We build welding cells for small fabrication shops and now buy in the robot. We want our own six-axis MIG/MAG welding robot arm, supplied with wire spool, feeder, torch and power source.

1. Volume is 300 a year. Works cost is at most US$5,500 for the arm, without control cabinet and welding equipment.
2. It carries 6 kg at the tool face, with the load's centre up to 100 mm ahead of the face and 100 mm off its axis. Reach is 1,440 mm from the base axis to the wrist centre.
3. The three main axes reach at least 180°/s and the wrist axes 360°/s. It turns at least 300° about its base.
4. Repeatability is ±0.1 mm.
5. Mass is at most 180 kg with feeder, torch and a full spool.
6. It fits our floor plates (four M16 anchors on a 285 mm square), tools to ISO 9409-1-40-4-M6, and ISO 544 S300 spools with 15 kg of wire.
7. It welds at 350 A, 60% duty. Only the power source, gas bottle and control cabinet may stand on the floor beside it.
8. With the torch fitted, the wrist still tilts at least 80° either way from straight.
9. The arm runs from 220 V and draws 3.5 kW.
10. It works two shifts in fume, spatter and grinding dust. Cables that wear can be changed without opening a gearbox.
11. Every axis holds when power fails. If control fails at full speed, the three main axes are stopped mechanically; stop parts may be replaced afterwards. A knock on the torch stops the arm.

We are a medium-sized machine builder with milling, turning, sheet-metal, welding, painting and assembly shops. Within reach are plastics moulders, forges, iron and light-metal foundries (sand, gravity and pressure), extruders, gear cutters, heat treaters, platers, electronics assemblers and drive-component dealers.

## Design

## What the stretched arm asks

I start with the arm held out level. I estimate the upper arm at 25 kg, the elbow with feeder at 29 kg, the forearm at 7 kg and the wrist at 3.5 kg. With the load 200 mm beyond J5, the shoulder holds:

(25×0.32 + 29×0.635 + 7×1.04 + 3.5×1.26 + 6×1.46) × 9.81 ≈ 460 N m.

With the forearm drooped about 35°, the feeder, some 390 mm above J3, leans forward too. The shoulder then holds about 490 N m and the elbow 125, the worst static case. With the load's centre 200 mm along and 100 mm across, J4 and J5 each need about 14 N m, and J6 needs 6.

The links are 635 mm from J2 to J3, and 625 mm with a 155 mm offset from J3 to J5. J2 stands 165 mm ahead of J1. Reach is 165 + 635 + √(625² + 155²) = 1,444 mm.

## Where spool, feeder and cables ride

| Choice | Taken | Alternative, and why it loses |
|---|---|---|
| Spool | On the turret | On the elbow, a full 16 kg spool adds 100 N m. J2 then needs 590 N m, above the 550 its drive gives, and a larger motor works against the 3.5 kW limit |
| Feeder | Over the elbow | On the turret, the torch cable would have to cross J2 and J3 |
| Torch cable | Free, outside | A hollow forearm and wrist frees the tool's rotation, but needs larger hollow reducers at J4 and J6; cost decides |
| J4 motor | 37 mm off the axis, by spur gears | On the axis, it blocks the way of the wrist leads |
| J5 and J6 motors | In the fork, with belts | In the elbow, they need nested shafts through J4 and the whole forearm. Two 0.62 kg motors in the fork cost J3 only 6 N m |

## Six drives against their loads

J1 to J3 use cycloidal reducers, whose main bearings also carry the joint. Planetary boxes with a plain output shaft would need separate joint bearings and more bored seats. The lighter wrist axes use strain wave units.

| Axis | Motor and ratio | Rated output, N m | Needed, N m | Speed, °/s |
|---|---|---|---|---|
| J1 | 1.8 kW, 105 | 410, reducer's limit | acceleration | 220 |
| J2 | 1.8 kW, 121 | 5.7×121×0.8 ≈ 550 | 490 | 200 |
| J3 | 750 W, 108 | 2.4×108×0.8 ≈ 207 | 125 | 220 |
| J4 | 200 W, 87 | 18 after seal and drag | 14 | 410 |
| J5 | 100 W, 80 | 0.32×80×0.68 = 17 | 14 | 410 |
| J6 | 100 W, 50 | 10 | 6 | 610 |

J1 turns about 58 kg m² with the arm stretched. Its 1,020 N m peak reaches full speed in about 0.22 s, before the motor's own inertia is counted.

Each motor has a spring-applied brake. J2's holds 12 × 121 = 1,450 N m against 490. For its load, J5's has the least in hand, with 0.35 × 80 = 28 N m against 14.

The bearing in J4's reducer allows 258 N m of tilt. Forearm and load ask about 80 at rest with the load's centre 100 mm ahead of the face. J3's full peak could raise that to an estimated 400. J2's 1,500 N m peak drives the level arm's 40 kg m² down at (1,500 + 460)/40 = 49 rad/s², which some 1.3 m out makes 80×(49×1.3/9.81 − 1) ≈ 440. With the upper arm upright, J1 turns only an estimated 15 kg m². Its peak then gives 1,020/15 = 68 rad/s² and, some 0.84 m out, 80×68×0.84/9.81 ≈ 465 sideways. So with a full load the controller has to limit the acceleration of J1, J2 and J3 together, to keep J4's bearing within its 258 N m. These limits are not set yet.

## Getting four leads through J4

The hollow strain wave unit has a 29 mm bore. A fixed steel sleeve with a 22 mm bore runs through it and keeps the leads out of the grease. Gears of 27 and 47 teeth bring in the motor ahead of the 50:1 stage. Each tooth is thinned 0.08 mm, so the mesh has 0.16 mm of play. At the nozzle's end, up to 465 mm off the J4 axis, that becomes 0.16/23.5/50 × 465 ≈ 0.06 mm.

The leads are tied on the axis at both ends of J4 and twist over about 360 mm between the ties.

J5's belt drives a reducer in the far cheek. J6's belt drives a cross shaft on the J5 axis, then mitre gears and a reducer in the wrist. J5 therefore turns J6 slightly, and the controller corrects it.

## Stops that may be spent

A post on the top plate meets a lug under the turret 1.3° past J1's ±170°. At peak torque the force is 1,020/0.111 = 9.2 kN. The 14 × 25 mm stem then sees 9,200×21.5/(25×14²/6) ≈ 240 MPa. A full-speed run-on bends the stems at about 30 kN, and both are then changed. The stretched arm brings 58×3.84²/2 ≈ 430 J, which at that force takes 14 mm, and more if the motor still drives. Whether the stems can bend so far without slipping past each other is still to be worked out before release.

J2 lands on polyurethane buffers on a steel block, and J3 on two buffers on a cast horn. J2's front buffer takes an estimated 87 kN. After such a hit, block, arm and turret need inspection. Only stop parts may be spent, so arm and turret must first be calculated for this force, and thickened if they yield. A run-on also jolts J4's bearing past its 258 N m, and so do the brakes of J1 and J2 when they fall in at speed with a full load. J2's gives 1,450 N m. J1's gives 12 × 105 = 1,260 N m, which with the upper arm upright makes 80×(1,260/15)×0.84/9.81 ≈ 575 sideways. The forearm could come off, so a safe stop from full speed is missed. Before release, J4's reducer and screws have to be worked out for the jolts of run-on and brakes; a larger unit would add weight past J3.

## Metals and processes at 300 a year

Sand patterns suit this volume, as die-casting tools for housings of this size would weigh on 300 sets a year. Most castings get 1° or more of draft, cored rooms and machined seats. Up to the upper arm I use iron for stiffness. Past J3 the castings are aluminium, because every kilogram there loads J2.

| Pieces | Material | Process |
|---|---|---|
| Pedestal | Grey iron | Sand cast, milled |
| Top plate, turret, upper arm | Ductile iron | Sand cast, milled |
| Elbow housing, cap and cover, forearm tube, fork and covers, wrist body | A356 | Sand cast, machined |
| J4 housing, disc and motor plate, bearing seat, torch adapter | 6061 | Turned, drilled |
| Wrist end plate, torch clamp, zero pointer | 6061 | Milled or sawn |
| Neck, cable sleeve, tool flange | C45 | Turned |
| Stop post, lug and block | C45 | Milled |
| J4 gears, cross shaft | 42CrMo4 | Turned; gears hobbed and hardened |
| Feeder tray and saddle, brackets, spool stay, wrist motor plates, zero marker | S235 | Laser cut; most are bent |
| Arm cover, box plates, battery lid | 5052 | Laser cut |
| Connector box | 6063 | Sawn extrusion |
| Spool hub, hub cap, cable guide | Acetal | Turned or milled |
| Spool guard | PETG | Thermoformed |
| Spool axle | 11SMnPb30 | Turned |
| Brake spring | Spring steel | Coiled |
| Encoder battery board | FR4 | Etched, populated |

Motors, reducers, belts, mitre gears, bearings, seals, buffers, collision sensor and welding units are bought.

## Five lines past the base

A 20 mm harness, two 18 mm welding lines and two 11 mm motor cables leave a box on the foot. They loop 0.9 m round the pedestal through a rounded guide. Three go on past J2 in free bows. The welding cable is 70 mm² and runs uncut to the feeder.

The bows tighten to about 4.4 harness diameters with the arm laid back. That is tight for long life, so these lines are wear parts, held in split clamps. As they carry 220 V, earth and 350 A, that isn't enough, and two-shift work is missed. Before release, longer bows have to be worked out from the cable makers' bending limits for constant movement, with room for their wider swing beside the arm. The model still has the short, tight bows, and a J4 reducer and screws not yet worked out for run-on and brake jolts.

## Building and servicing it

1. Fit box and guide to the pedestal.
2. Build the turret with its drives. Bolt neck and top plate under it from below, then lower it onto the pedestal.
3. Add the J2 stop, upper arm and elbow.
4. Slide in the J4 cartridge from the front and its motor from behind.
5. Build wrist and fork on the bench, then bolt the fork to the forearm.
6. Pull the cables, add the welding equipment and zero each axis with a 4 mm gauge.

The three large reducers and both gear rooms have grease ports. The wrist leads have plugs behind the elbow cover that pass the J4 sleeve one at a time.

## Check against the brief

| Target | Verdict |
|---|---|
| Cost | Not costed; parts and assembly have to be priced at 300 sets a year against the US$5,500. The outside torch cable, sand castings and bought drives serve it |
| 6 kg load | Static drive torques suffice; the whole arm is to be tested, with the acceleration of J1, J2 and J3 limited |
| 1,440 mm reach | Met: 1,444 mm |
| Speeds | Met by motor speed and ratio: 200°/s or more on main axes against 180 (J2 could turn 4,500×6/121 = 223), 410°/s or more on wrist against 360 (J4: 6,000×6/87 = 414) |
| 300° about base | Met: 340° |
| ±0.1 mm | To be tested |
| 180 kg | About 163 kg with a full spool, estimated; to be weighed |
| Anchors, tool face, spool | Met: 18 mm holes on a 285 mm square for M16; four M6 on a 40 mm circle; a 50 mm hub for the S300's 50.5 mm bore, in a guard 312 mm wide inside for its 305 mm |
| 350 A at 60% | Torch and source are rated for it; cable heating to be tested |
| Floor space | Met: only source, gas bottle and cabinet stand beside the arm |
| 80° torch tilt | 120° down and 90° up with J4 and J6 at zero; to be tested with them turned, as the torch cable's slack is shared. The controller keeps the two together within 180° |
| 220 V, 3.5 kW | Not shown. Motors total 4.75 kW and need not peak together, but J1's peak torque at full speed alone makes 1,020×3.84 ≈ 3.9 kW. The draw over a work cycle, and a cap on its peaks, have to be worked out; draw to be tested |
| Two shifts in dust | Missed, as the bows past J2 are too tight for constant movement; fume, spatter and dust are to be tested. Cable loops are the weak spot |
| Cable change | Met: no gearbox is opened. The leads that twist belong to the J5 and J6 motors, so a worn one costs its motor and needs the fork unbolted |
| Holding without power | Met at rest by brake ratings; missed at speed with a full load, as the brakes of J1 and J2 then overload J4's bearing |
| Run-on stops, torch knock | Run-on stop missed, as its jolt overloads J4's bearing. Stops and torch knock are to be tested; J1's post and lug are spent in a run-on |

design.py (build123d, millimetres) builds the pieces and their assembly, and ends with product, the parts list, where each made piece names the folder of its shop programs. Its other words: bodies: what moves as one, the first standing still; joins: how the copies of a body hold; joints: a tree, each at 0 in the pose drawn; couples: gears, screws, belts and cables; cables: drawn only; order: each copy with the way it comes from, and how far; show: about six seconds of the product at work; stands: false if it is held, hung or bolted down; mounted: what a wall, door or bench holds; beside: lies by the product; yearly: how many are made in a year; spec: the ratings, loads, sizes and flows of such a product; drives: what moves each axis; tools: tool points with their payload; tolerances: datums, sizes and fits that matter, by piece. Part 1 of 6:

FILE: design.py
"""Six-axis MIG/MAG welding robot, 6 kg at 1440 mm, with wire spool, feeder, torch and power source."""
import math
from functools import cache
from typing import NamedTuple

from build123d import *
from build123d.topology import topo_explore_connected_faces


# ---------------------------------------------------------------- axes and pose
SHOULDER_OUT, SHOULDER_HIGH = 165, 500
ARM_LENGTH, ELBOW_OFFSET, FOREARM_LENGTH, FLANGE_OUT = 635, 155, 625, 100
SWUNG, ARM_BACK, ELBOW_DOWN, WRIST_DOWN = 97, 12, 44.5, 41  # from the pointer at the post, upright, square and straight

HEADING = Rot(0, 0, 90)  # the links are laid out toward -x; the robot stands facing -y
SHOULDER = Pos(-SHOULDER_OUT, 0, SHOULDER_HIGH)
ARM = SHOULDER * Rot(0, ARM_BACK, 0)
ELBOW = ARM * Pos(0, 0, ARM_LENGTH) * Rot(0, -ELBOW_DOWN, 0)
FORK = ELBOW * Pos(-FOREARM_LENGTH, 0, ELBOW_OFFSET)
WRIST = FORK * Rot(0, 90 - WRIST_DOWN, 0)

# ---------------------------------------------------------------- house standards and features
DRAFT = 1  # cast faces lean away from the parting
LEAD_IN, PILOT_PLAY, BEARING_PRESS, RIM_STOCK = 0.5, 0.04, 0.01, 3
EDGE_BREAK = 0.3  # cut edges that a hand meets are chamfered in the program or tumbled, and are drawn square
PITCH = {3: 0.5, 4: 0.7, 5: 0.8, 6: 1, 8: 1.25, 10: 1.5, 12: 1.75, 16: 1.5, 25: 1.5, 32: 1.5, 40: 1.5}
CLEAR = {3: 3.4, 4: 4.5, 5: 5.5, 6: 6.6, 8: 9, 10: 11, 12: 13.5, 16: 18}
CAP_HEAD = {3: (5.5, 2.5), 4: (7, 3), 5: (8.5, 4), 6: (10, 5), 8: (13, 6), 10: (16, 8), 12: (18, 10)}  # head, key
ZERO_GAUGE = 4  # each axis is zeroed with a pin or flat key of this size, laid across the joint
UP = (Align.CENTER, Align.CENTER, Align.MIN)


class Holes(NamedTuple):
    """Like holes in a face. kind: clear, ream, tap or tap through; sink: a counterbore's diameter and depth."""
    face: Plane
    spots: list
    d: float
    depth: float
    kind: str = "clear"
    sink: tuple = (0, 0)

    def seats(self, frame=Location(), lift=0):
        return [frame * self.face.location * Pos(x, y, lift - self.sink[1]) for x, y in self.spots]

    def cutters(self):
        steps = [self.sink] * bool(self.sink[0]) + [(self.d, self.depth)]
        if self.kind == "tap":
            steps.append((self.d - PITCH[self.d], self.depth + 2 * PITCH[self.d]))
        tool = Bore(Plane.XY, steps, 0).cutters()[0]
        return [self.face.location * Pos(x, y) * tool for x, y in self.spots]


class Bore(NamedTuple):
    """A stepped bore in a face: (diameter, depth) of each step, each with a lead-in."""
    face: Plane
    steps: list
    lead: float = LEAD_IN

    def cutters(self):
        points, top = [(0, 0)], 0
        for d, depth in self.steps:
            points += [(d / 2 + self.lead, -top)] * bool(self.lead) + [(d / 2, -top - self.lead), (d / 2, -depth)]
            top = depth
        return [self.face.location * revolved(*points, (0, -top))]


class Groove(NamedTuple):
    """A milled groove with round ends, from one spot of a face to another."""
    face: Plane
    ends: list
    d: float
    depth: float

    def cutters(self):
        a, b = (self.face.from_local_coords((*end, 0)) for end in self.ends)
        return [prism(Plane((a + b) / 2, b - a, self.face.z_dir), oblong((b - a).length + self.d, self.d, self.d / 2), -self.depth)]


class Turned(NamedTuple):
    """A turned shape from z = start upward: (diameter, up to z) of each step outside and inside."""
    start: float
    outside: list
    inside: list

    def contour(self, inner=False):
        """(radius, z) along one side, with a lead-in on every proud corner."""
        steps, way = (self.inside, -1) if inner else (self.outside, 1)
        points, z = [], self.start
        for k, (d, end) in enumerate(steps):
            low, high = (d > 0 and (not 0 <= n < len(steps) or way * (d - steps[n][0]) >= 2 * LEAD_IN) for n in (k - 1, k + 1))
            points += [(d / 2 - way * LEAD_IN, z), (d / 2, z + LEAD_IN)] if low else [(d / 2, z)]
            points += [(d / 2, end - LEAD_IN), (d / 2 - way * LEAD_IN, end)] if high else [(d / 2, end)]
            z = end
        return list(dict.fromkeys(points))

    def solid(self):
        return revolved(*self.contour(), *self.contour(True)[::-1])


def top(z, x=0, y=0):
    return Plane((x, y, z), (1, 0, 0), (0, 0, 1))


def under(z, x=0, y=0):
    return Plane((x, y, z), (1, 0, 0), (0, 0, -1))


def near(y, x=0, z=0):
    return Plane((x, y, z), (1, 0, 0), (0, -1, 0))


def far(y, x=0, z=0):
    return Plane((x, y, z), (1, 0, 0), (0, 1, 0))


def rear(x, y=0, z=0):
    return Plane((x, y, z), (0, 1, 0), (1, 0, 0))


def front(x, y=0, z=0):
    return Plane((x, y, z), (0, -1, 0), (-1, 0, 0))


def polar(r, angle):
    return r * math.cos(math.radians(angle)), r * math.sin(math.radians(angle))


def ring(circle, count, start=0):
    return [polar(circle / 2, start + 360 * k / count) for k in range(count)]


def grid(width, height):
    return [(sx * width / 2, sy * height / 2) for sx, sy in ((1, 1), (-1, 1), (-1, -1), (1, -1))]


def pair(apart):
    return [(-apart / 2, 0), (apart / 2, 0)]


CENTRE = [(0, 0)]


def outline(*corners):
    """A face through corners (x, y) or (x, y, radius)."""
    points, bends = [Vector(*c[:2]) for c in corners], []
    for k, p in enumerate(points):
        a, b = (points[k - 1] - p).normalized(), (points[(k + 1) % len(points)] - p).normalized()
        r, half = sum(corners[k][2:]), math.radians(a.get_angle(b)) / 2
        bends.append((p + a * (r / math.tan(half)), p + (a + b).normalized() * (r / math.sin(half) - r), p + b * (r / math.tan(half))) if r else (p,))
    edges = []
    for bend, following in zip(bends, bends[1:] + bends[:1]):
        if len(bend) > 1:
            edges.append(Edge.make_three_point_arc(*bend))
        if (following[0] - bend[-1]).length > 1e-6:
            edges.append(Edge.make_line(bend[-1], following[0]))
    face = Face(Wire(edges))
    return face if face.normal_at().Z > 0 else outline(*corners[::-1])


def both_sides(half):
    """Corners above the x axis, followed by their mirror images."""
    return half + [(c[0], -c[1], *c[2:]) for c in half[::-1] if c[1]]


def revolved(*corners):
    return Solid.revolve(Plane.XZ * outline(*corners), 360, Axis.Z)


def prism(plane, face, length):
    return Solid.extrude(plane * face, plane.z_dir * length)


def oblong(width, height, radius=0, x=0, y=0):
    return outline(*[(x + u, y + v, radius) for u, v in grid(width, height)])


def disc(d):
    return Face(Wire.make_circle(d / 2))


def crowned(width, height, radius):
    """An oblong whose upper and lower sides fall away from the middle by the draft."""
    edge = height / 2 - width / 2 * math.tan(math.radians(DRAFT))
    return outline(*both_sides([(width / 2, edge, radius), (0, height / 2), (-width / 2, edge, radius)]))


def block(x0, x1, y0, y1, z0, z1):
    return Solid.make_box(x1 - x0, y1 - y0, z1 - z0, Plane((x0, y0, z0)))


def rod(plane, d, length):
    return Solid.make_cylinder(d / 2, length, plane)


def drafted(plane, face, ahead, behind=0, edge=0, angle=DRAFT):
    """A face drawn out both ways from a parting plane, with draft and rounded end edges."""
    halves = []
    for length in (ahead, behind)[:1 + bool(behind)]:
        half = Solid.extrude_taper(face, (0, 0, length + 1), angle).split(Plane.XY.offset(length), Keep.BOTTOM)
        halves.append(half.fillet(edge, half.faces().sort_by(Axis.Z)[-1].edges()) if edge else half)
    return plane.location * (halves[0].fuse(halves[1].mirror(Plane.XY)) if behind else halves[0])


def blend(part, radius, wanted=lambda at: True):
    """Fills the sharp inside corners of a casting where the function says so."""
    def hollow(edge):
        faces, at = topo_explore_connected_faces(edge, part), edge.position_at(0.5)
        a, b = (Face(face).normal_at(at) for face in (faces[0], faces[-1]))
        return a.get_angle(b) > 10 and part.is_inside(at + (a - b).normalized() * 0.2)
    fillet([edge for edge in part.edges() if wanted(edge.position_at(0.5)) and hollow(edge)], radius)


def machine(*features):
    """Cuts bores and holes into the part being built."""
    for feature in features:
        add(feature.cutters(), mode=Mode.SUBTRACT)


def cut(*solids):
    add(list(solids), mode=Mode.SUBTRACT)


def grease_port(face, depth, sunk=5):
    """The seat of an M6 sealing screw, and the way from it into a reducer's grease room."""
    return Holes(face, CENTRE, 6, sunk + 9, "tap", (12, sunk)), Holes(face, CENTRE, 5, depth)


def zero_notch(face, angle, floor, rim, depth):
    """A radial notch for the zero gauge, from the radius floor out through the rim."""
    return Groove(face, [polar(rim + ZERO_GAUGE, angle), polar(floor + ZERO_GAUGE / 2, angle)], ZERO_GAUGE, depth)


def label_seat(face, angle, floor, length, depth, d=12):
    """A shallow flat in a hub's rim, at the radius floor."""
    middle = Vector(polar(floor + d / 2, angle))
    return Groove(face, [tuple(middle + Vector(polar(side * length / 2, angle + 90)))[:2] for side in (-1, 1)], d, depth)


def threads(*patterns):
    return [{"male": False, "d": h.d, "pitch": PITCH[h.d], "from": seat.position, "to": (seat * Pos(0, 0, h.sink[1] - h.depth)).position}
            for h in patterns if h.kind.startswith("tap") for seat in h.seats()]


def stud(d, start, end, male=True, x=0):
    return [{"male": male, "d": d, "pitch": PITCH[d], "from": [x, 0, start], "to": [x, 0, end]}]


# ---------------------------------------------------------------- servos: z = 0 on the flange, shaft toward +z, sockets toward +y
class Servo(NamedTuple):
    frame: float
    body: float
    length: float
    flange: float
    pilot: tuple
    circle: float
    screw: int
    screws: int
    shaft: tuple
    rotor_d: float
    cap_d: float

    def spots(self):
        return ring(self.circle, self.screws, 45)

    def holes(self):
        return Holes(Plane((0, 0, -self.flange), (0, 1, 0), (0, 0, -1)), self.spots(), CLEAR[self.screw], self.flange)


MAIN_SERVO = Servo(130, 112, 142, 12, (110, 4), 145, 8, 4, (22, 50), 66, 78)
ELBOW_SERVO = Servo(80, 118, 145, 8, (70, 3), 90, 6, 4, (19, 35), 42, 62)
ROLL_SERVO = Servo(60, 84, 100, 6, (50, 3), 70, 4, 4, (14, 30), 30, 48)
WRIST_SERVO = Servo(40, 78, 96, 5, (30, 2.5), 46, 4, 2, (8, 24), 19, 32)
KEY_W, KEY_PROUD, SHAFT_FLAT, DRAW_SCREW, DRAW_THREAD = 6, 2.5, 0.5, 6, 16  # key to DIN 6885


# ---------------------------------------------------------------- RV reducers: z = 0 on the output face, motor toward +z
class Cycloid(NamedTuple):
    flange_d: float
    pilot_d: float
    carrier_d: float
    length: float
    flange: tuple
    case_screws: tuple  # circle, count, thread
    carrier_screws: tuple
    motor_face: float
    servo: Servo
    draw_length: float

    def case_spots(self):
        circle, count, _ = self.case_screws
        return ring(circle, count, 180 / count)

    def case_holes(self):
        return Holes(under(self.flange[0]), self.case_spots(), CLEAR[self.case_screws[2]], self.flange[1] - self.flange[0])

    def carrier_taps(self):
        circle, count, m = self.carrier_screws
        return Holes(under(0), ring(circle, count), m, 2 * m + 2, "tap")

    def carrier_holes(self, face, depth, sink=(0, 0)):
        circle, count, m = self.carrier_screws
        return Holes(face, ring(circle, count), CLEAR[m], depth, sink=sink)

    def housing(self, place, sunk):
        """What the link that holds case and motor needs: reducer bore, its threads, motor pilot, its threads."""
        mouth, m, room = self.flange[1] - sunk, self.case_screws[2], self.motor_face - SEAL_WEB
        steps = [(self.flange_d + 1, sunk)] * bool(sunk) + [(self.pilot_d, room - mouth), (SEAL[1], room + SEAL[2] - mouth), (SEAL[0] + 3, self.motor_face - mouth)]
        motor = Plane(place * top(self.motor_face).location)
        return (Bore(Plane(place * under(mouth).location), steps), Holes(Plane(place * under(self.flange[1]).location), self.case_spots(), m, 15, "tap"),
                Bore(motor, [(self.servo.pilot[0], self.servo.pilot[1] + 0.5)]), Holes(motor, self.servo.spots(), self.servo.screw, 12, "tap"))

    def motor(self):
        return Plane((0, 0, self.motor_face), (-1, 0, 0), (0, 0, -1)).location

    def o_ring_bore(self):
        return self.pilot_d - 1.5 * O_RING_CORD

    def draw_seat(self):
        return self.servo.shaft[1] + self.draw_length - 12


SWING_RV = Cycloid(159, 132, 114, 65, (26, 48), (145, 16, 6), (96, 12, 10), 108, MAIN_SERVO, 50)
SHOULDER_RV = Cycloid(183, 152, 132, 69, (28, 50), (168, 16, 8), (110, 12, 10), 89, MAIN_SERVO, 35)
ELBOW_RV = Cycloid(133, 112, 94, 62, (24, 44), (123, 16, 5), (76, 12, 8), 82, ELBOW_SERVO, 35)
SEAL, SEAL_WEB, O_RING_CORD, INPUT_STEM = (35, 52, 7), 18, 2, 20
SWING = Pos(0, 0, 320)
TURRET_UNDER = SWING.position.Z + SWING_RV.flange[1]
SHOULDER_FACE_Y, ELBOW_FACE_Y, LINK_FACE_Y = 122, 118, 95
SHOULDER_DRIVE = SHOULDER * near(SHOULDER_FACE_Y).location
ELBOW_DRIVE = near(ELBOW_FACE_Y).location

# ---------------------------------------------------------------- pedestal, top plate and neck
FOOT, FOOT_T, FOOT_BACK, FOOT_R, FOOT_PAD, FOOT_RELIEF = 335, 27, 28, 26, 70, 3
TOP, TOP_R, TOP_UNDER, PEDESTAL_H, PLATE_TOP, SLOT, TOP_BOLTS = 262, 22, 257, 283, 310, (156, 11), 214
CHEEK_IN, CHEEK_OUT, CHEEK_WALL = 50, 120, 7
CHEEK = [(-92, 2), (136, 2), (-75, 192, 58), (82, 243, 14), (82, 270), (-92, 270)]
CHEEK_ROOM = [(-83, -20), (96, -20), (96, 26, 10), (-93, 196, 67), (50, 242, 10), (50, 300), (-83, 300)]
DRAIN_D, TOP_WINDOW = 56, (68, 80, 20, 6)
# Five lines pass J1: the arm's harness, the welding cable, the control hose, and the cables of the J1 and J2 servos
HARNESS_D, HOSE_D, MOTOR_CABLE_D, LINE_PITCH, GUARD_WALL = 20, 18, 11, 22, 1.5
ELBOW_LEAD_D, POWER_LEAD_D, ENCODER_LEAD_D, EARTH_WIRE_D = 6.5, 5, 4.5, 3  # one, three, three and one of them fill 16 of the harness's 20
ANCHOR_HOLES = Holes(top(FOOT_T + 1, FOOT_BACK), grid(285, 285), CLEAR[16], FOOT_T + 1)  # for M16 anchors
PEDESTAL_TAPS = Holes(top(PEDESTAL_H), grid(TOP_BOLTS, TOP_BOLTS), 10, PEDESTAL_H - TOP_UNDER, "tap through")
PEDESTAL_DOWELS = Holes(top(PEDESTAL_H), [(-118, 88), (118, -88)], 6, 8, "ream")
TOOLING_HOLES = Holes(top(PEDESTAL_H), [(-45, 16), (-45, -16), (118, 0)], CLEAR[8], PEDESTAL_H - TOP_UNDER)
TOOLING_ACCESS = Holes(top(FOOT_T + 1), TOOLING_HOLES.spots[2:], 20, FOOT_T + 6)
PEDESTAL_EARTH_TAPS = [Holes(top(FOOT_T).rotated((-DRAFT, 0, 0)), [(160, 75)], 4, 8, "tap"),
                       Holes(rear(TOP / 2 + 1, 0, (TOP_UNDER + PEDESTAL_H) / 2).rotated((0, 0, DRAFT)), [(30, 0)], 4, 8, "tap")]
# The cable guide hangs between the cheeks. The lines slide through its rounded eye, which holds them off the cheeks' inner edges
GUIDE, GUIDE_EYE, GUIDE_ROUND, GUIDE_X, GUIDE_Z = (90, 20), 66, 8, 56, 208  # width and thickness; the eye's bore, edge radius and place
GUIDE_TOP, GUIDE_SCREWS = TOP_UNDER - GUIDE_Z, pair(66)
GUIDE_HOLES = Holes(top(PEDESTAL_H, GUIDE_X), [(0, y) for y, _ in GUIDE_SCREWS], CLEAR[6], PEDESTAL_H - TOP_UNDER, sink=(11, 7))
GUIDE_TAPS = Holes(far(GUIDE_TOP + 1), GUIDE_SCREWS, 6, 20, "tap")
BOX_X, BOX_L, BOX_W, BOX_H, BOX_WALL, BOX_PLATE = 97, 106, 96, 132, 3, 3
BOX_Z = FOOT_T + 1 + BOX_H / 2
BOX_FOOT_HOLES = Holes(under(FOOT_RELIEF, BOX_X + BOX_L / 2 - 10), grid(56, 40), CLEAR[5], FOOT_T + 1 - FOOT_RELIEF, sink=(10, 11))


def pedestal_body():
    with BuildPart() as pedestal:
        for z0, z1, size, radius, x in ((-6, FOOT_T, FOOT, FOOT_R, FOOT_BACK), (TOP_UNDER, PEDESTAL_H + 4, TOP + 2, TOP_R, 0)):
            slab = drafted(near(0), oblong(2 * size, z1 - z0, 0, x, (z0 + z1) / 2), size / 2 + 5, size / 2 + 5)
            add(slab & prism(top(z0, x).rotated((0, 0, 90)), crowned(size, size, radius), z1 - z0))
        cheeks = drafted(near(0), outline(*CHEEK), CHEEK_OUT, edge=9).split(near(-CHEEK_IN))
        cheeks = cheeks.fillet(5, cheeks.faces().sort_by(Axis.Y)[-1].edges())
        add([cheeks, cheeks.mirror(Plane.XZ)])
        blend(pedestal.part, 4)
        add(block(BOX_X - 6, FOOT_BACK + FOOT / 2 - 6, 5 - CHEEK_IN, CHEEK_IN - 5, FOOT_T - 4, FOOT_T + 1))  # pad of the connector box
    return pedestal.part


def pedestal_rooms():
    """The hollows of both cheeks, open above and below, the openings between them, and the relief between the foot's corners."""
    rooms = [prism(near(y), outline(*CHEEK_ROOM), CHEEK_OUT - CHEEK_IN - 2 * CHEEK_WALL) for y in (CHEEK_OUT - CHEEK_WALL, -CHEEK_IN - CHEEK_WALL)]
    rooms += [prism(under(FOOT_RELIEF, FOOT_BACK), oblong(*(FOOT + 2, FOOT - 2 * FOOT_PAD)[::turned]), 15) for turned in (1, -1)]
    return rooms + [rod(top(-20, -45), DRAIN_D, FOOT_T + 30), prism(top(TOP_UNDER - 10), oblong(*TOP_WINDOW), 53)]


def make_pedestal():
    with BuildPart() as pedestal:
        add(pedestal_body())
        cut(*pedestal_rooms())
        split(bisect_by=top(0))
        split(bisect_by=under(PEDESTAL_H))
        machine(ANCHOR_HOLES, PEDESTAL_TAPS, PEDESTAL_DOWELS, BOX_FOOT_HOLES, TOOLING_HOLES, TOOLING_ACCESS, GUIDE_HOLES, *PEDESTAL_EARTH_TAPS)
    return pedestal.part


def guide_side():
    """Round below; the top edge follows the draft of the pedestal's roof."""
    r = GUIDE[0] / 2
    corner = GUIDE_TOP + r * math.tan(math.radians(DRAFT))
    return outline((r, -r, r), (r, corner, 2), (0, GUIDE_TOP), (-r, corner, 2), (-r, -r, r))


def make_cable_guide():
    half = GUIDE[1] / 2
    with BuildPart() as guide:
        extrude(guide_side(), half, both=True)
        Hole(GUIDE_EYE / 2)
        fillet(guide.edges(Select.LAST).filter_by(GeomType.CIRCLE), GUIDE_ROUND)
        machine(GUIDE_TAPS)
    return guide.part


PLATE_UNDER, NECK_D, NECK_PILOT = PEDESTAL_H + SLOT[1], 156, 60
PLATE_HOLES = Holes(top(PLATE_TOP), grid(TOP_BOLTS, TOP_BOLTS), CLEAR[10], PLATE_TOP - PEDESTAL_H, sink=(22, 1.5))
PLATE_PILOT = Bore(top(PLATE_TOP), [(NECK_PILOT, 4)])
PLATE_BACK = rear(TOP / 2 - 2, 0, PLATE_TOP - 8)
PLATE_EARTH_TAP = Holes(PLATE_BACK, [(60, 0)], 4, 8, "tap")
CLIP_T, ARM_CLIP_L, TRUNK_CLIP_L, TRUNK_CLIP_X = 24, 94, 122, 14
ARM_CLIP_WAYS = [(0, HARNESS_D), (LINE_PITCH, HOSE_D), (-LINE_PITCH, HOSE_D)]  # place and diameter of each line
TRUNK_CLIP_WAYS = [(x - TRUNK_CLIP_X, d) for x, d in ARM_CLIP_WAYS + [(39.5, MOTOR_CABLE_D), (53.5, MOTOR_CABLE_D)]]
CLIP_HOLES, TRUNK_CLIP_HOLES = [Holes(top(CLIP_T), pair(length - 16), CLEAR[6], CLIP_T, sink=(11, 7)) for length in (ARM_CLIP_L, TRUNK_CLIP_L)]
PLATE_CARRIER_HOLES = SWING_RV.carrier_holes(under(PLATE_UNDER), PLATE_TOP - PLATE_UNDER, (18, 1.5))
PLATE_DOWELS = Holes(under(PEDESTAL_H), [(x, -y) for x, y in PEDESTAL_DOWELS.spots], 6.2, 10, "ream")
# The J1 stop: the lug's pads meet the post face to face, 1.3 degrees past each limit. Peak torque gives 9.2 kN and 240 MPa in the stem.
# A run-on at full speed bends the stems at about 30 kN, which dowels and class 12.9 screws bear; post and lug are then changed.
POST_FOOT, POST_STEM, POST_ROOT, POST_TAPER, POST_H, STOP_LUG_H, POST_OUT, STOP_LUG_OUT = (50, 25, 13), 14, 2, 4.5, 44, 32, 115, 108
POST_AT = top(PLATE_TOP, *polar(POST_OUT, -SWUNG)).rotated((0, 0, -SWUNG - 90))  # y points away from the axis
STOP_LUG_AT = under(TURRET_UNDER, -STOP_LUG_OUT).rotated((0, 0, -90))
POST_HOLES = Holes(top(POST_FOOT[2]), pair(33), CLEAR[8], POST_FOOT[2], sink=(14, 8))
POST_TAPS = Holes(POST_AT, POST_HOLES.spots, 8, PLATE_TOP - PLATE_UNDER, "tap through")
SHEAR_PIN, SHEAR_PIN_PRESS = (10, 20), 0.01  # m6
POST_PIN_HOLE, PLATE_PIN_HOLE = [Holes(face, CENTRE, SHEAR_PIN[0], SHEAR_PIN[1] / 2 + spare, "ream") for face, spare in ((under(0), 0.5), (POST_AT, 0))]
STOP_PAD = (22, 16, 3)
STOP_PAD_SEATS = [face(side * POST_STEM / 2, 0, STOP_LUG_H - 8.5).rotated((0, 0, -side * POST_TAPER)) for face, side in ((rear, 1), (front, -1))]
POINTER, POINTER_X, POINTER_TOP = (28, 70, 12), 88, 404
PLATE_ZERO_HOLE = Holes(top(PLATE_TOP), [polar(POINTER_X + POINTER[2] - ZERO_GAUGE / 2, -SWUNG)], ZERO_GAUGE, 10, "ream")  # the pin stands in the pointer's groove
NECK = Turned(-3, [(NECK_PILOT - PILOT_PLAY, 0), (NECK_D, 27)], [(40, 10), (SWING_RV.carrier_d, 13), (SWING_RV.pilot_d + 2, 27)])
NECK_HOLES = SWING_RV.carrier_holes(under(0), 10)


def top_plate_body(stock=0):
    pad = (TOP - SLOT[0]) / 2
    with BuildPart() as plate:
        add(drafted(top(PLATE_UNDER), oblong(TOP, TOP, TOP_R), PLATE_TOP - PLATE_UNDER))
        corner = outline((TOP / 2, TOP / 2, TOP_R), (TOP / 2 - pad, TOP / 2), (TOP / 2 - pad, TOP / 2 - pad, 12), (TOP / 2, TOP / 2 - pad))
        with PolarLocations(0, 4):
            add(drafted(under(PLATE_UNDER), corner, SLOT[1] + stock))
    return plate.part


def make_top_plate():
    with BuildPart() as plate:
        add(top_plate_body())
        cut(prism(PLATE_BACK, oblong(2 * TOP, 20), 3))
        machine(PLATE_HOLES, PLATE_PILOT, PLATE_CARRIER_HOLES, PLATE_DOWELS, POST_TAPS, PLATE_PIN_HOLE, PLATE_ZERO_HOLE, PLATE_EARTH_TAP)
    return plate.part


def make_neck():
    with BuildPart() as neck:
        add(NECK.solid())
        machine(NECK_HOLES)
    return neck.part


def stop_body(height):
    """A foot with a wedge-shaped stem, whose faces point at the J1 axis."""
    depth, flare = POST_FOOT[1], POST_FOOT[1] * math.tan(math.radians(POST_TAPER))
    with BuildPart() as stop:
        Box(*POST_FOOT, align=UP)
        with BuildSketch():
            Trapezoid(POST_STEM + flare, depth, 90 - POST_TAPER, rotation=180)
        extrude(amount=height)
        blend(stop.part, POST_ROOT)
        machine(POST_HOLES, POST_PIN_HOLE)
    return stop.part


def make_stop_post():
    return stop_body(POST_H)


def make_stop_lug():
    return stop_body(STOP_LUG_H)


# ---------------------------------------------------------------- connector box: built along z from its front end
BOX = rear(BOX_X, 0, BOX_Z).location
BOX_SCREWS, BOX_PORT, BOX_FLOOR = grid(BOX_W - 12, BOX_H - 12), 12, 8
BOX_TAPS = [Holes(face, BOX_SCREWS, 4, 9, "tap") for face in (under(0), top(BOX_L))]
BOX_FLOOR_TAPS = Holes(near(-BOX_H / 2, 0, BOX_L / 2 - 10), grid(40, 56), 5, BOX_FLOOR, "tap through")
BOX_PLATE_HOLES = Holes(top(BOX_PLATE), BOX_SCREWS, CLEAR[4], BOX_PLATE)
BOARD, BOARD_T, BOARD_UP, BOARD_SPOTS, BOARD_LIFT, BOARD_PLUG = (72, 52), 1.6, 23, grid(64, 44), 7, (0, -20.5)
BOARD_TAPS = Holes(top(BOX_PLATE), BOARD_SPOTS, 3, BOX_PLATE, "tap through")
LID, LID_WINDOW = (92, 62, 3), (BOARD[0] + 2, BOARD[1] + 2, 1)  # the board comes out on its lid for a change of cell
LID_HOLES = Holes(under(0), grid(83, 40), CLEAR[3], BOX_PLATE)
LID_TAPS = Holes(under(0, 0, BOARD_UP), LID_HOLES.spots, 3, BOX_PLATE, "tap through")
CELL_Y = 9.5
CELL_PEGS = Holes(top(BOARD_T, 0, CELL_Y), [(-23.25, 6), (23.25, -6)], 2.6, BOARD_T)  # of an AA cell holder
BOARD_HOLES = Holes(top(BOARD_T), BOARD_SPOTS, 3.2, BOARD_T)
ENTRY, ENTRY_WINDOW, ENTRY_UP = (92, 44, 16), (80, 27, 5), -32
ENTRY_WAYS = [(-14, 0, HARNESS_D), (29, 0, HOSE_D), (8, 0, HOSE_D), (-32.5, 7, MOTOR_CABLE_D), (-32.5, -7, MOTOR_CABLE_D)]
ENTRY_HOLES = Holes(top(ENTRY[2]), grid(82, 35), CLEAR[4], ENTRY[2])
ENTRY_TAPS = Holes(under(0, 0, ENTRY_UP), ENTRY_HOLES.spots, 4, BOX_PLATE, "tap through")
WELD_HOLES = Holes(top(BOX_PLATE), [(24, -40), (24, -2)], 25.5, BOX_PLATE)
EARTH_TAP, LUG_T = Holes(under(0), [(24, -55)], 4, BOX_PLATE, "tap through"), 1.6
FRONT_EARTH_TAP = EARTH_TAP._replace(face=top(BOX_PLATE), spots=[(26, 58)])
BOX_EARTH_TAP = Holes(rear(BOX_W / 2, -8, 34), CENTRE, 4, BOX_WALL, "tap through")  # a lug on each side of the wall
TERMINALS, TERMINALS_AT = (60, 26, 34), front(BOX_W / 2 - BOX_WALL, 8, 66)  # the welding cable passes under it
REAR_PLATE_EAR = (27, 7, -12)  # width, height, middle
TERMINAL_TAPS = Holes(under(0), pair(40), 4, 10, "tap")
TERMINAL_HOLES = Holes(rear(BOX_W / 2, TERMINALS_AT.origin.Y, TERMINALS_AT.origin.Z), TERMINAL_TAPS.spots, CLEAR[4], BOX_WALL)
HEAVY_X, HEAVY_CUTOUT, HEAVY_SPOTS = -16, (35, 86), grid(32, 103)  # size 16B heavy connector, EN 175301-801
HEAVY_HOLES = Holes(under(0, HEAVY_X), HEAVY_SPOTS, CLEAR[4], BOX_PLATE)
HEAVY_TAPS = Holes(under(0), HEAVY_SPOTS, 4, 5, "tap through")


def box_inside():
    w, h, low = BOX_W / 2, BOX_H / 2, BOX_FLOOR - BOX_H / 2
    side = [(w - BOX_PORT, low), (w - BOX_PORT, BOX_PORT - h), (w - BOX_WALL, BOX_PORT - h), (w - BOX_WALL, h - BOX_PORT), (w - BOX_PORT, h - BOX_PORT), (w - BOX_PORT, h - BOX_WALL)]
    return side + [(-x, y) for x, y in side[::-1]]


def make_connector_box():
    with BuildPart() as box:
        with BuildSketch():
            Rectangle(BOX_W, BOX_H)
            Polygon(*box_inside(), align=None, mode=Mode.SUBTRACT)
        extrude(amount=BOX_L)
        machine(*BOX_TAPS, BOX_FLOOR_TAPS, TERMINAL_HOLES, BOX_EARTH_TAP)
    return box.part


def make_box_front_plate():
    with BuildPart() as plate:
        extrude(oblong(BOX_W, BOX_H, 2), BOX_PLATE)
        extrude(oblong(*LID_WINDOW, 0, BOARD_UP), BOX_PLATE, mode=Mode.SUBTRACT)
        extrude(oblong(*ENTRY_WINDOW, 0, ENTRY_UP), BOX_PLATE, mode=Mode.SUBTRACT)
        machine(BOX_PLATE_HOLES, LID_TAPS, ENTRY_TAPS, FRONT_EARTH_TAP)
    return plate.part


def make_battery_lid():
    with BuildPart() as lid:
        extrude(oblong(*LID), BOX_PLATE)
        machine(LID_HOLES, BOARD_TAPS)
    return lid.part


def make_box_rear_plate():
    width, height, middle = REAR_PLATE_EAR
    with BuildPart() as plate:
        extrude(oblong(BOX_W, BOX_H, 2), BOX_PLATE)
        extrude(oblong(width, 2 * height, 2, middle, BOX_H / 2), BOX_PLATE)
        extrude(oblong(*HEAVY_CUTOUT, 2, HEAVY_X), BOX_PLATE, mode=Mode.SUBTRACT)
        machine(BOX_PLATE_HOLES, WELD_HOLES, HEAVY_HOLES, EARTH_TAP)
    return plate.part


def make_battery_board():
    with BuildPart() as board:
        Box(*BOARD, BOARD_T, align=UP)
        machine(BOARD_HOLES, CELL_PEGS)
    return board.part


# ---------------------------------------------------------------- turret: parted at y = TURRET_PARTING
TURRET_PARTING, HUB_R, HUB_TOP, FLOOR_TOP, DISC_R, WALL_Y = 50, 85, 424, 384, 99, 42
SWING_MOTOR_Z, SHOULDER_MOTOR_Y = SWING.position.Z + SWING_RV.motor_face, SHOULDER_FACE_Y - SHOULDER_RV.motor_face
SWING_PAD, SHOULDER_PAD = 126, 138
THROAT_R, THROAT_BLEND = 18, 12  # the disc's rim runs into the hub's top in one arc, and its wall is blended into the hub
STAY_Y, STAY_PAD = -92, (100, 44, 8, 398)  # the pad's width, height and middle
STRUT, GUSSET_T, TURRET_RIBS = ((-80, 446), (6, TURRET_UNDER - 5)), 14, (-175, -139)  # the strut's front edge, from the J2 axis
SWING_SEAT = SWING_RV.housing(SWING, 0)
SHOULDER_SEAT = SHOULDER_RV.housing(SHOULDER_DRIVE, LINK_FACE_Y - SHOULDER_FACE_Y + SHOULDER_RV.flange[1])
STAY_TAPS = Holes(near(STAY_Y, *STAY_PAD[2:]), grid(70, 22), 8, 13, "tap")
POINTER_TAPS = Holes(rear(POINTER_X, 0, POINTER_TOP - 16), pair(14), 5, 11, "tap")
POINTER_HOLES = Holes(top(POINTER[2], 0, POINTER[1] / 2 - 16), pair(14), CLEAR[5], POINTER[2], sink=(10, 5.5))
POINTER_GROOVE = Groove(top(POINTER[2]), [(0, -POINTER[1] / 2 - ZERO_GAUGE), (0, 0)], ZERO_GAUGE, ZERO_GAUGE + 0.5)
DISC_FACE = far(LINK_FACE_Y, -SHOULDER_OUT, SHOULDER_HIGH)
TURRET_NOTCH, TURRET_LABEL = zero_notch(DISC_FACE, 180, 95, DISC_R, 6), label_seat(DISC_FACE, 146, 96.5, 18, 18)
LEAD_CLIP_TAP, LEAD_CLIP_T, LEAD_CLIP_EYE = Holes(top(HUB_TOP, 30, 87), CENTRE, 5, 11, "tap", (12, 1.5)), 2, (-13, 9)
TURRET_TOOLING = [Holes(near(WALL_Y, -137, 396), pair(46), CLEAR[8], LINK_FACE_Y - WALL_Y + RIM_STOCK),
                  Holes(top(FLOOR_TOP), [(-141, 23), (-123, 23)], CLEAR[8], FLOOR_TOP - TURRET_UNDER + 5)]  # they hold the casting on the mill
STOP_LUG_TAPS = Holes(STOP_LUG_AT, POST_HOLES.spots, 8, FLOOR_TOP - TURRET_UNDER, "tap through")
LUG_PIN_HOLE = PLATE_PIN_HOLE._replace(face=STOP_LUG_AT)
# The J2 stop: 2 degrees past its limits the arm lands square on two buffers behind, 200 from the axis, or on a larger one in front
STOP_BUFFER, BUFFER_STUD, BUFFER_Y = (40, 25), (8, 10), 118  # each takes about 150 J and 35 kN in 10 mm
FRONT_BUFFER, FRONT_STUD, FRONT_BUFFER_Y = (63, 25), (10, 14), 128  # it takes about 370 J and 87 kN in 10 mm
STOP_BLOCK_Y, STOP_BLOCK_TOP, STOP_BLOCK_END, TOE_AT, TOE_SLOPE, TOE_T, TOE_ROOT = 160, 400, 78, (-103.5, 365), 53, 18, 35
STOP_BLOCK_Z = (TURRET_UNDER + STOP_BLOCK_TOP) / 2
SHOULDER_BUFFER_TAPS = [Holes(top(STOP_BLOCK_TOP, 35, BUFFER_Y), pair(STOP_BUFFER[0] + 2), BUFFER_STUD[0], BUFFER_STUD[1] + 1, "tap"),
                        Holes(top(TOE_AT[1], TOE_AT[0], FRONT_BUFFER_Y).rotated((0, -TOE_SLOPE, 0)), CENTRE, FRONT_STUD[0], TOE_T + 1, "tap through")]
STOP_BLOCK_TAPS = Holes(far(LINK_FACE_Y, 0, STOP_BLOCK_Z), [(35 * k, 0) for k in (-2, -1, 0, 1)], 12, 20, "tap")
STOP_BLOCK_HOLES = Holes(far(STOP_BLOCK_Y, 0, STOP_BLOCK_Z), STOP_BLOCK_TAPS.spots, CLEAR[12], STOP_BLOCK_Y - LINK_FACE_Y, sink=(20, 12))
TURRET_PIN_HOLES = PLATE_PIN_HOLE._replace(face=STOP_BLOCK_TAPS.face, spots=[(-52.5, 0), (67, 0)])
STOP_BLOCK_PIN_HOLES = TURRET_PIN_HOLES._replace(face=STOP_BLOCK_HOLES.face, depth=STOP_BLOCK_HOLES.depth)  # reamed through with the turret
# The bracket carries the five lines round the pedestal, 30 clear of its corners
BRACKET_AT, BRACKET_L, BRACKET_DROP, BRACKET_T = Pos(10 + TRUNK_CLIP_X, 205, TURRET_UNDER), 90, 44, 6
BRACKET_HOLES = Holes(under(-BRACKET_T, 0, 13 - BRACKET_L), [(-41.5, 0), (-6.5, 0)], CLEAR[6], BRACKET_T)
BRACKET_TAPS = Holes(Plane(BRACKET_AT * BRACKET_HOLES.face.offset(-BRACKET_T).location), BRACKET_HOLES.spots, 6, 12, "tap")
TRUNK_CLIP_TAPS = Holes(far(0, 0, CLIP_T / 2 - BRACKET_DROP), TRUNK_CLIP_HOLES.spots, 6, BRACKET_T, "tap through")
# Each reducer's grease room has an inlet and an outlet, whose ways run between the case screws
SWING_GREASE = [grease_port(rear(POINTER_X, 34, 392), 36), grease_port(near(STAY_Y, -10, 398), 29)]
SHOULDER_GREASE = [grease_port(under(TURRET_UNDER, -133, 56), 65), grease_port(front(-SHOULDER_OUT - DISC_R, 56, SHOULDER_HIGH), 24)]


def turret_body(stock=0):
    parting, behind, ahead = near(TURRET_PARTING), LINK_FACE_Y - TURRET_PARTING + stock, TURRET_PARTING - STAY_Y + stock
    x, ((x0, z0), (x1, low)) = -SHOULDER_OUT, STRUT
    with BuildSketch() as side:
        add(outline((x + x0, z0), (x + x1, low), (-50, low), (-50, HUB_TOP), (x, HUB_TOP)))
        with Locations((x, SHOULDER_HIGH)):
            Circle(DISC_R)
        fillet(side.vertices().sort_by_distance((-HUB_R, HUB_TOP))[0], THROAT_R)
    with BuildPart() as turret:
        add(drafted(parting, side.face(), TURRET_PARTING - WALL_Y, behind))
        hub = outline((HUB_R + 1.5, TURRET_PARTING), (HUB_R, LINK_FACE_Y + 9, 30), (-HUB_R, LINK_FACE_Y + 9), (-HUB_R - 1.5, TURRET_PARTING), (1 - HUB_R, -HUB_R, HUB_R - 2), (HUB_R - 1, -HUB_R, HUB_R - 2))
        floor = outline((x + 8, TURRET_PARTING), (x + 9, -6), (-52, -64), (-52, TURRET_PARTING))
        for plan, high in ((hub, HUB_TOP), (floor, FLOOR_TOP)):
            add(drafted(parting, oblong(500, high - low, 0, 0, (high + low) / 2), ahead, behind) & prism(top(low - 1), plan, 80))
        add(drafted(near(WALL_Y, x, SHOULDER_HIGH), oblong(SHOULDER_PAD, SHOULDER_PAD, 16), WALL_Y - SHOULDER_MOTOR_Y + stock, angle=3))
        s = SWING_PAD / 2
        add(prism(top(HUB_TOP - 6), outline((s, TURRET_PARTING), (s - 12, s), (12 - s, s), (-s, TURRET_PARTING), (2 - s, -s, 14), (s - 2, -s, 14)), SWING_MOTOR_Z - HUB_TOP + 12)
            & drafted(parting, oblong(200, 40, 0, 0, SWING_MOTOR_Z - 16), ahead, behind))
        add(drafted(near(-30, *STAY_PAD[2:]), oblong(STAY_PAD[0] + 2, STAY_PAD[1] + 2, 5), stock - STAY_Y - 30))
        add(drafted(near(TURRET_PARTING, POINTER_X - 6, POINTER_TOP - 15), oblong(20, 32, 2), TURRET_PARTING + POINTER[0] / 2 + 2, 3))
        blend(turret.part, THROAT_BLEND, lambda at: math.dist((at.X, at.Y), (-HUB_R, WALL_Y)) < 2)
        blend(turret.part, 4, lambda at: abs(at.Z - FLOOR_TOP) < 1)
        gusset = drafted(parting, outline((x + x0, z0), (x + x1, low), (x + x1 + GUSSET_T, low + 2), (x + x1 + GUSSET_T, FLOOR_TOP - 1), (x, FLOOR_TOP - 1, 6), (x + x0 + GUSSET_T, z0)), TURRET_PARTING + 6)
        add(gusset.split(Plane((0, WALL_Y, 436), z_dir=(0, 5, -4))))
        add([drafted(near(WALL_Y + 1, rib, 408), oblong(6, 54), 7, edge=2, angle=3) for rib in TURRET_RIBS])
    return turret.part


def make_turret():
    with BuildPart() as turret:
        add(turret_body())
        split(bisect_by=top(TURRET_UNDER))
        split(bisect_by=front(POINTER_X))
        extrude(top(SWING_MOTOR_Z) * oblong(SWING_PAD + 2, SWING_PAD + 2), 6, mode=Mode.SUBTRACT)
        machine(*SWING_SEAT, *SHOULDER_SEAT, STAY_TAPS, POINTER_TAPS, STOP_LUG_TAPS, LUG_PIN_HOLE, STOP_BLOCK_TAPS, TURRET_PIN_HOLES, *TURRET_TOOLING)
        machine(LEAD_CLIP_TAP, TURRET_NOTCH, TURRET_LABEL)
        for port in SWING_GREASE + SHOULDER_GREASE:
            machine(*port)
    return turret.part


def make_zero_pointer():
    with BuildPart() as pointer:
        Box(*POINTER, align=UP)
        machine(POINTER_HOLES, POINTER_GROOVE)
    return pointer.part


def stop_block_side():
    """A bar, with a toe that slopes down at its front end."""
    along, behind = Vector(polar(1, TOE_SLOPE)), Vector(polar(TOE_T, TOE_SLOPE - 90))
    tip = Vector(TOE_AT) - along * (FRONT_BUFFER[0] / 2 + 0.5)
    heel = tip + behind
    crest, throat = [start + along * ((z - start.Y) / along.Y) for start, z in ((tip, STOP_BLOCK_TOP), (heel, TURRET_UNDER))]
    return outline((tip.X, tip.Y, 2), (heel.X, heel.Y, 14), (throat.X, throat.Y, TOE_ROOT), (STOP_BLOCK_END, TURRET_UNDER, 2), (STOP_BLOCK_END, STOP_BLOCK_TOP, 2), (crest.X, crest.Y, 8))


def make_shoulder_stop():
    with BuildPart() as stop:
        extrude(near(STOP_BLOCK_Y) * stop_block_side(), STOP_BLOCK_Y - LINK_FACE_Y)
        machine(STOP_BLOCK_HOLES, STOP_BLOCK_PIN_HOLES, *SHOULDER_BUFFER_TAPS, BRACKET_TAPS)
    return stop.part


def make_cable_bracket():
    t = BRACKET_T
    with BuildPart() as bracket:
        extrude(rear(0) * outline((-BRACKET_L, 0), (0, 0, 2 * t), (0, -BRACKET_DROP), (-t, -BRACKET_DROP), (-t, -t, t), (-BRACKET_L, -t)), TRUNK_CLIP_L / 2, both=True)
        machine(BRACKET_HOLES, TRUNK_CLIP_TAPS)
    return bracket.part


# ---------------------------------------------------------------- upper arm: origin on J2, z toward J3
ARM_IN, ARM_OUT, ARM_WALL, ARM_FLOOR, ARM_COVER_T = 97, 165, 6, 14, 2
ARM_MID = (ARM_IN + ARM_OUT) / 2
ARM_SIDE = [(-101, 101, 101), (30, 101, 180), (175, 65, 450), (480, 60, 500), (615, 76, 200), (ARM_LENGTH + 76, 76, 76)]  # along, half width, radius
SCOOP_AT, SCOOP_R, SCOOP_OUT = 400, 700, 55  # the long facets on the waist's four edges
ARM_LANDING = [(-100, 8), (-83, 53, 20), (-63, 132, 20), (-65, 180), (-100, 180)]  # the wall is 12 thick where the front buffer meets it
ARM_HUBS = [(0, SHOULDER_RV, SHOULDER_FACE_Y), (ARM_LENGTH, ELBOW_RV, ELBOW_FACE_Y)]
ARM_SEATS = [Bore(near(ARM_IN, 0, z), [(rv.flange_d + 2, 8), (rv.pilot_d + 3, y - ARM_IN - 3), (rv.carrier_d, y - ARM_IN)]) for z, rv, y in ARM_HUBS]
ARM_PORTS = [Bore(far(ARM_OUT, 0, z), [(rv.carrier_d + 2, ARM_OUT - y - ARM_FLOOR)]) for z, rv, y in ARM_HUBS]
ARM_CARRIER_HOLES = [rv.carrier_holes(far(y + ARM_FLOOR, 0, z), ARM_FLOOR) for z, rv, y in ARM_HUBS]
ARM_RELIEFS = [Bore(face, [(48, 2)], 0) for z, _, y in ARM_HUBS for face in (near(y, 0, z), far(y + ARM_FLOOR, 0, z))]
ARM_VENTS = [Holes(near(y, 0, z), CENTRE, CLEAR[8], ARM_FLOOR) for z, _, y in ARM_HUBS]  # tooling holes, which also let the air out behind the carriers
ARM_WINDOWS, ARM_WINDOW = (215, 470), (48, 124)  # the harness's ways in and out

ARM_COVER_SPOTS = [(0, 84), (0, -ARM_LENGTH - 60)] + [(side * x, -z) for x, z in ((84, 0), (52, 130), (18, 340), (60, ARM_LENGTH)) for side in (-1, 1)]
COVER_WINDOW = (HARNESS_D + 4, 96, 10)  # the harness fills it
ARM_CLIPS = (110, 575)
ARM_CLIP_TAPS = Holes(far(ARM_OUT), [(x, -z) for z in ARM_CLIPS for x, _ in CLIP_HOLES.spots], 6, ARM_WALL, "tap through")
ARM_COVER_TAPS = Holes(far(ARM_OUT), ARM_COVER_SPOTS, 4, ARM_WALL, "tap through")
ARM_COVER_HOLES, ARM_CLIP_HOLES = [Holes(top(ARM_COVER_T), taps.spots, CLEAR[taps.d], ARM_COVER_T) for taps in (ARM_COVER_TAPS, ARM_CLIP_TAPS)]
ARM_NOTCHES, ARM_LABEL = [zero_notch(near(ARM_IN), 180, 95, 101, 8), zero_notch(near(ARM_IN, 0, ARM_LENGTH), 0, 70, 76, 8)], label_seat(near(ARM_IN), 180, 97.5, 38, 28)
ARM_COVER_SIDE = [(-94, 94, 94), (28, 94, 120), (250, 31, 400), (500, 31, 200), (615, 67, 100), (ARM_LENGTH + 67, 67, 67)]


def arm_outline(side, way=1):
    return outline(*[(w, way * s, r) for s, w, r in both_sides(side)])


def arm_scoops(deeper=0):
    planes = [Plane((*polar(SCOOP_R + SCOOP_OUT, a), SCOOP_AT), (0, 0, 1), (*polar(1, a + 90), 0)) for a in (45, 135, 225, 315)]
    return [Pos(0, ARM_MID, 0) * rod(p.offset(-100), 2 * (SCOOP_R + deeper), 200) for p in planes]


def upper_arm_body():
    with BuildPart() as arm:
        add(drafted(near(ARM_MID), arm_outline(ARM_SIDE), ARM_MID - ARM_IN, ARM_OUT - ARM_MID, edge=4))
        cut(*arm_scoops())
    return arm.part


def upper_arm_room():
    with BuildPart() as room:
        with BuildSketch(near(ARM_OUT - ARM_WALL)):
            add(arm_outline(ARM_SIDE))
            offset(amount=-ARM_WALL - 0.5)
        extrude(amount=ARM_OUT - ARM_IN - 2 * ARM_WALL)
        cut(*arm_scoops(ARM_WALL))
        extrude(near(ARM_OUT) * outline(*ARM_LANDING), ARM_OUT - ARM_IN, mode=Mode.SUBTRACT)
        for z, rv, y in ARM_HUBS:  # the cups that the carriers are screwed to
            high, r = y + ARM_FLOOR + 2 - ARM_IN, rv.pilot_d / 2 + 9
            cut(far(ARM_IN, 0, z).location * revolved((0, 0), (rv.flange_d / 2 + 12, 0), (rv.flange_d / 2 + 12, 15), (r, 15, 3), (r, high, 6), (0, high)))
        add([prism(far(ARM_OUT - 2 * ARM_WALL, 0, z), oblong(*ARM_WINDOW, 20), 4 * ARM_WALL) for z in ARM_WINDOWS])
    return room.part


def make_upper_arm():
    with BuildPart() as arm:
        add(upper_arm_body())
        cut(upper_arm_room())
        machine(*ARM_SEATS, *ARM_PORTS, *ARM_RELIEFS, *ARM_VENTS, *ARM_CARRIER_HOLES, ARM_COVER_TAPS, ARM_CLIP_TAPS, ARM_LABEL, *ARM_NOTCHES)
    return arm.part


def make_arm_cover():
    with BuildPart() as cover:
        with BuildSketch():
            add(arm_outline(ARM_COVER_SIDE, -1))
            with Locations(*[(0, -z) for z in ARM_WINDOWS]):
                RectangleRounded(*COVER_WINDOW, mode=Mode.SUBTRACT)
        extrude(amount=ARM_COVER_T)
        machine(ARM_COVER_HOLES, ARM_CLIP_HOLES)
    return cover.part


# ---------------------------------------------------------------- elbow: origin on J3, the forearm toward -x, parted at y = 0
ELBOW_BOX, ELBOW_EDGE, ELBOW_NOSE, ELBOW_TAIL, ELBOW_WALL, COLLAR_D = 143, 27, -112, 92, 6, 140
WEB, WEB_NEAR, WEB_FAR, DRUM_D = [(-77, -77, 77), (77, -77, 77), (89, 110), (-84, 110)], -45, 60, 148
LUG_X, LUG_W, LUG_TOP, LUG_HOLE_Z, TAIL_OPENING = (-56, 64), 60, 247, 237, 106
ROLL_SPIGOT, COLLAR_SPOTS = 118, ring(129, 12, 15)
ELBOW_SEAT = ELBOW_RV.housing(ELBOW_DRIVE, LINK_FACE_Y - ELBOW_FACE_Y + ELBOW_RV.flange[1])
NOSE_BORE = Bore(front(ELBOW_NOSE, 0, ELBOW_OFFSET), [(ROLL_SPIGOT, 18)])
NOSE_TAPS = Holes(NOSE_BORE.face, COLLAR_SPOTS, 4, 11, "tap")
CAP_D, CAP_L, CAP_WALL, CAP_SPOTS, CAP_NOTCH = 148, 95, 4, ring(133, 4), 32
CAP_BOSS = (14, 14)  # behind each screw of the cap; between them its flange is cored out to the web's wall
CAP_OPENING = Bore(near(WEB_NEAR), [(122, CAP_BOSS[1])])
CAP_TAPS = Holes(near(WEB_NEAR), CAP_SPOTS, 4, 9, "tap")
CAP_HOLES = Holes(top(CAP_L - CAP_NOTCH), CAP_SPOTS, CLEAR[4], CAP_L - CAP_NOTCH)
TAIL_L, TAIL_SPOTS = 24, grid(70, 122)
TAIL_TAPS = Holes(rear(ELBOW_TAIL, 0, ELBOW_OFFSET), TAIL_SPOTS, 4, 9, "tap")
TAIL_HOLES = Holes(top(TAIL_L), TAIL_SPOTS, CLEAR[4], TAIL_L, sink=(8, 11))
# The J3 stop: a cast horn on a thickened wall, tied to the drum by a buttress.
# 2 degrees past each limit one of its two buffers lands square on the arm's flank
HORN_FACES, HORN_W, HORN_TOP, HORN_Y = [(-110, 83, 10), (-43, 114.5, 55)], 44, [(-34, 160), (-110, 128)], 139  # x and z where each face starts, and its slope
HORN_WALL, HORN_WALL_END, BUTTRESS = 12, 20, [(-104, 90), (-66, 24), (20, 60), (-34, 146)]
HORN_TAPS = [Holes(Plane(Pos(x, 0, z) * Rot(0, -slope, 0) * Rot(DRAFT, 0, 0) * under(0, HORN_W / 2, BUFFER_Y).location), CENTRE, BUFFER_STUD[0], BUFFER_STUD[1] + 2, "tap")
             for x, z, slope in HORN_FACES]
ELBOW_GLAND_TAP = Holes(far(ELBOW_BOX / 2, -6, 180), CENTRE, 32, HORN_WALL, "tap through")
ELBOW_NOTCH, WEB_FACET = zero_notch(far(LINK_FACE_Y), 0, 70, DRUM_D / 2, 6), Plane((-80, -28, 0), z_dir=(1, 1, 0))
ELBOW_GREASE = [grease_port(under(-77, 0, 57), 22), grease_port(rear(83, 57), 28, 11)]
ELBOW_EARTH_TAP = Holes(ELBOW_SEAT[2].face, [(18, 46.5)], 4, 8, "tap")


def elbow_box(wall, nose, tail):
    """The box round the J4 drive, which runs out into a round nose."""
    r = COLLAR_D / 2 - wall
    cone = revolved((0, nose), (r, nose), (r, ELBOW_NOSE + 6 + 2.5 * wall), (r + 24, ELBOW_NOSE + 48 + wall), (r + 24, tail), (0, tail))
    return prism(rear(nose, 0, ELBOW_OFFSET), crowned(ELBOW_BOX - 2 * wall, ELBOW_BOX - 2 * wall, ELBOW_EDGE - wall), tail - nose) & rear(0, 0, ELBOW_OFFSET).location * cone


def elbow_horn():
    corners = []
    for x, z, slope in HORN_FACES:
        along, up = polar(HORN_W, slope)
        corners += [(x, -z, 4), (x + along, -z - up, 4)]
    horn = drafted(far(0), outline(*corners, *[(x, -z, 12) for x, z in HORN_TOP]), HORN_Y)
    return horn.fuse(drafted(far(0), outline(*[(x, -z, 4) for x, z in BUTTRESS]), LINK_FACE_Y - 3))


def elbow_body():
    with BuildPart() as elbow:
        add(elbow_box(0, ELBOW_NOSE - 5, ELBOW_TAIL + 5))
        add(drafted(near(0, (ELBOW_NOSE + ELBOW_TAIL) / 2), oblong(ELBOW_TAIL - ELBOW_NOSE + 2 * RIM_STOCK, 600), 80, 80), mode=Mode.INTERSECT)
        add(drafted(near(0), outline(*WEB), -WEB_NEAR - 2, WEB_FAR, edge=3))
        add(drafted(far(WEB_FAR - 4), disc(DRUM_D), LINK_FACE_Y - WEB_FAR + 4))
        for x in LUG_X:
            add(drafted(near(0, x, LUG_TOP - 15), oblong(22, 30, 9), LUG_W / 2 + 2, LUG_W / 2 + 2))
        blend(elbow.part, 2.5, lambda at: DRUM_D / 2 + 6 < at.Z < ELBOW_OFFSET)
        cut(prism(rear(-90), outline((-20, -80), (-20, 70), (-50, 83), (-50, -80)), 40).split(WEB_FACET, Keep.BOTTOM))  # the facet runs out under the box
        add([drafted(near(WEB_NEAR + 14), disc(CAP_D), 16), elbow_horn()])
    return elbow.part
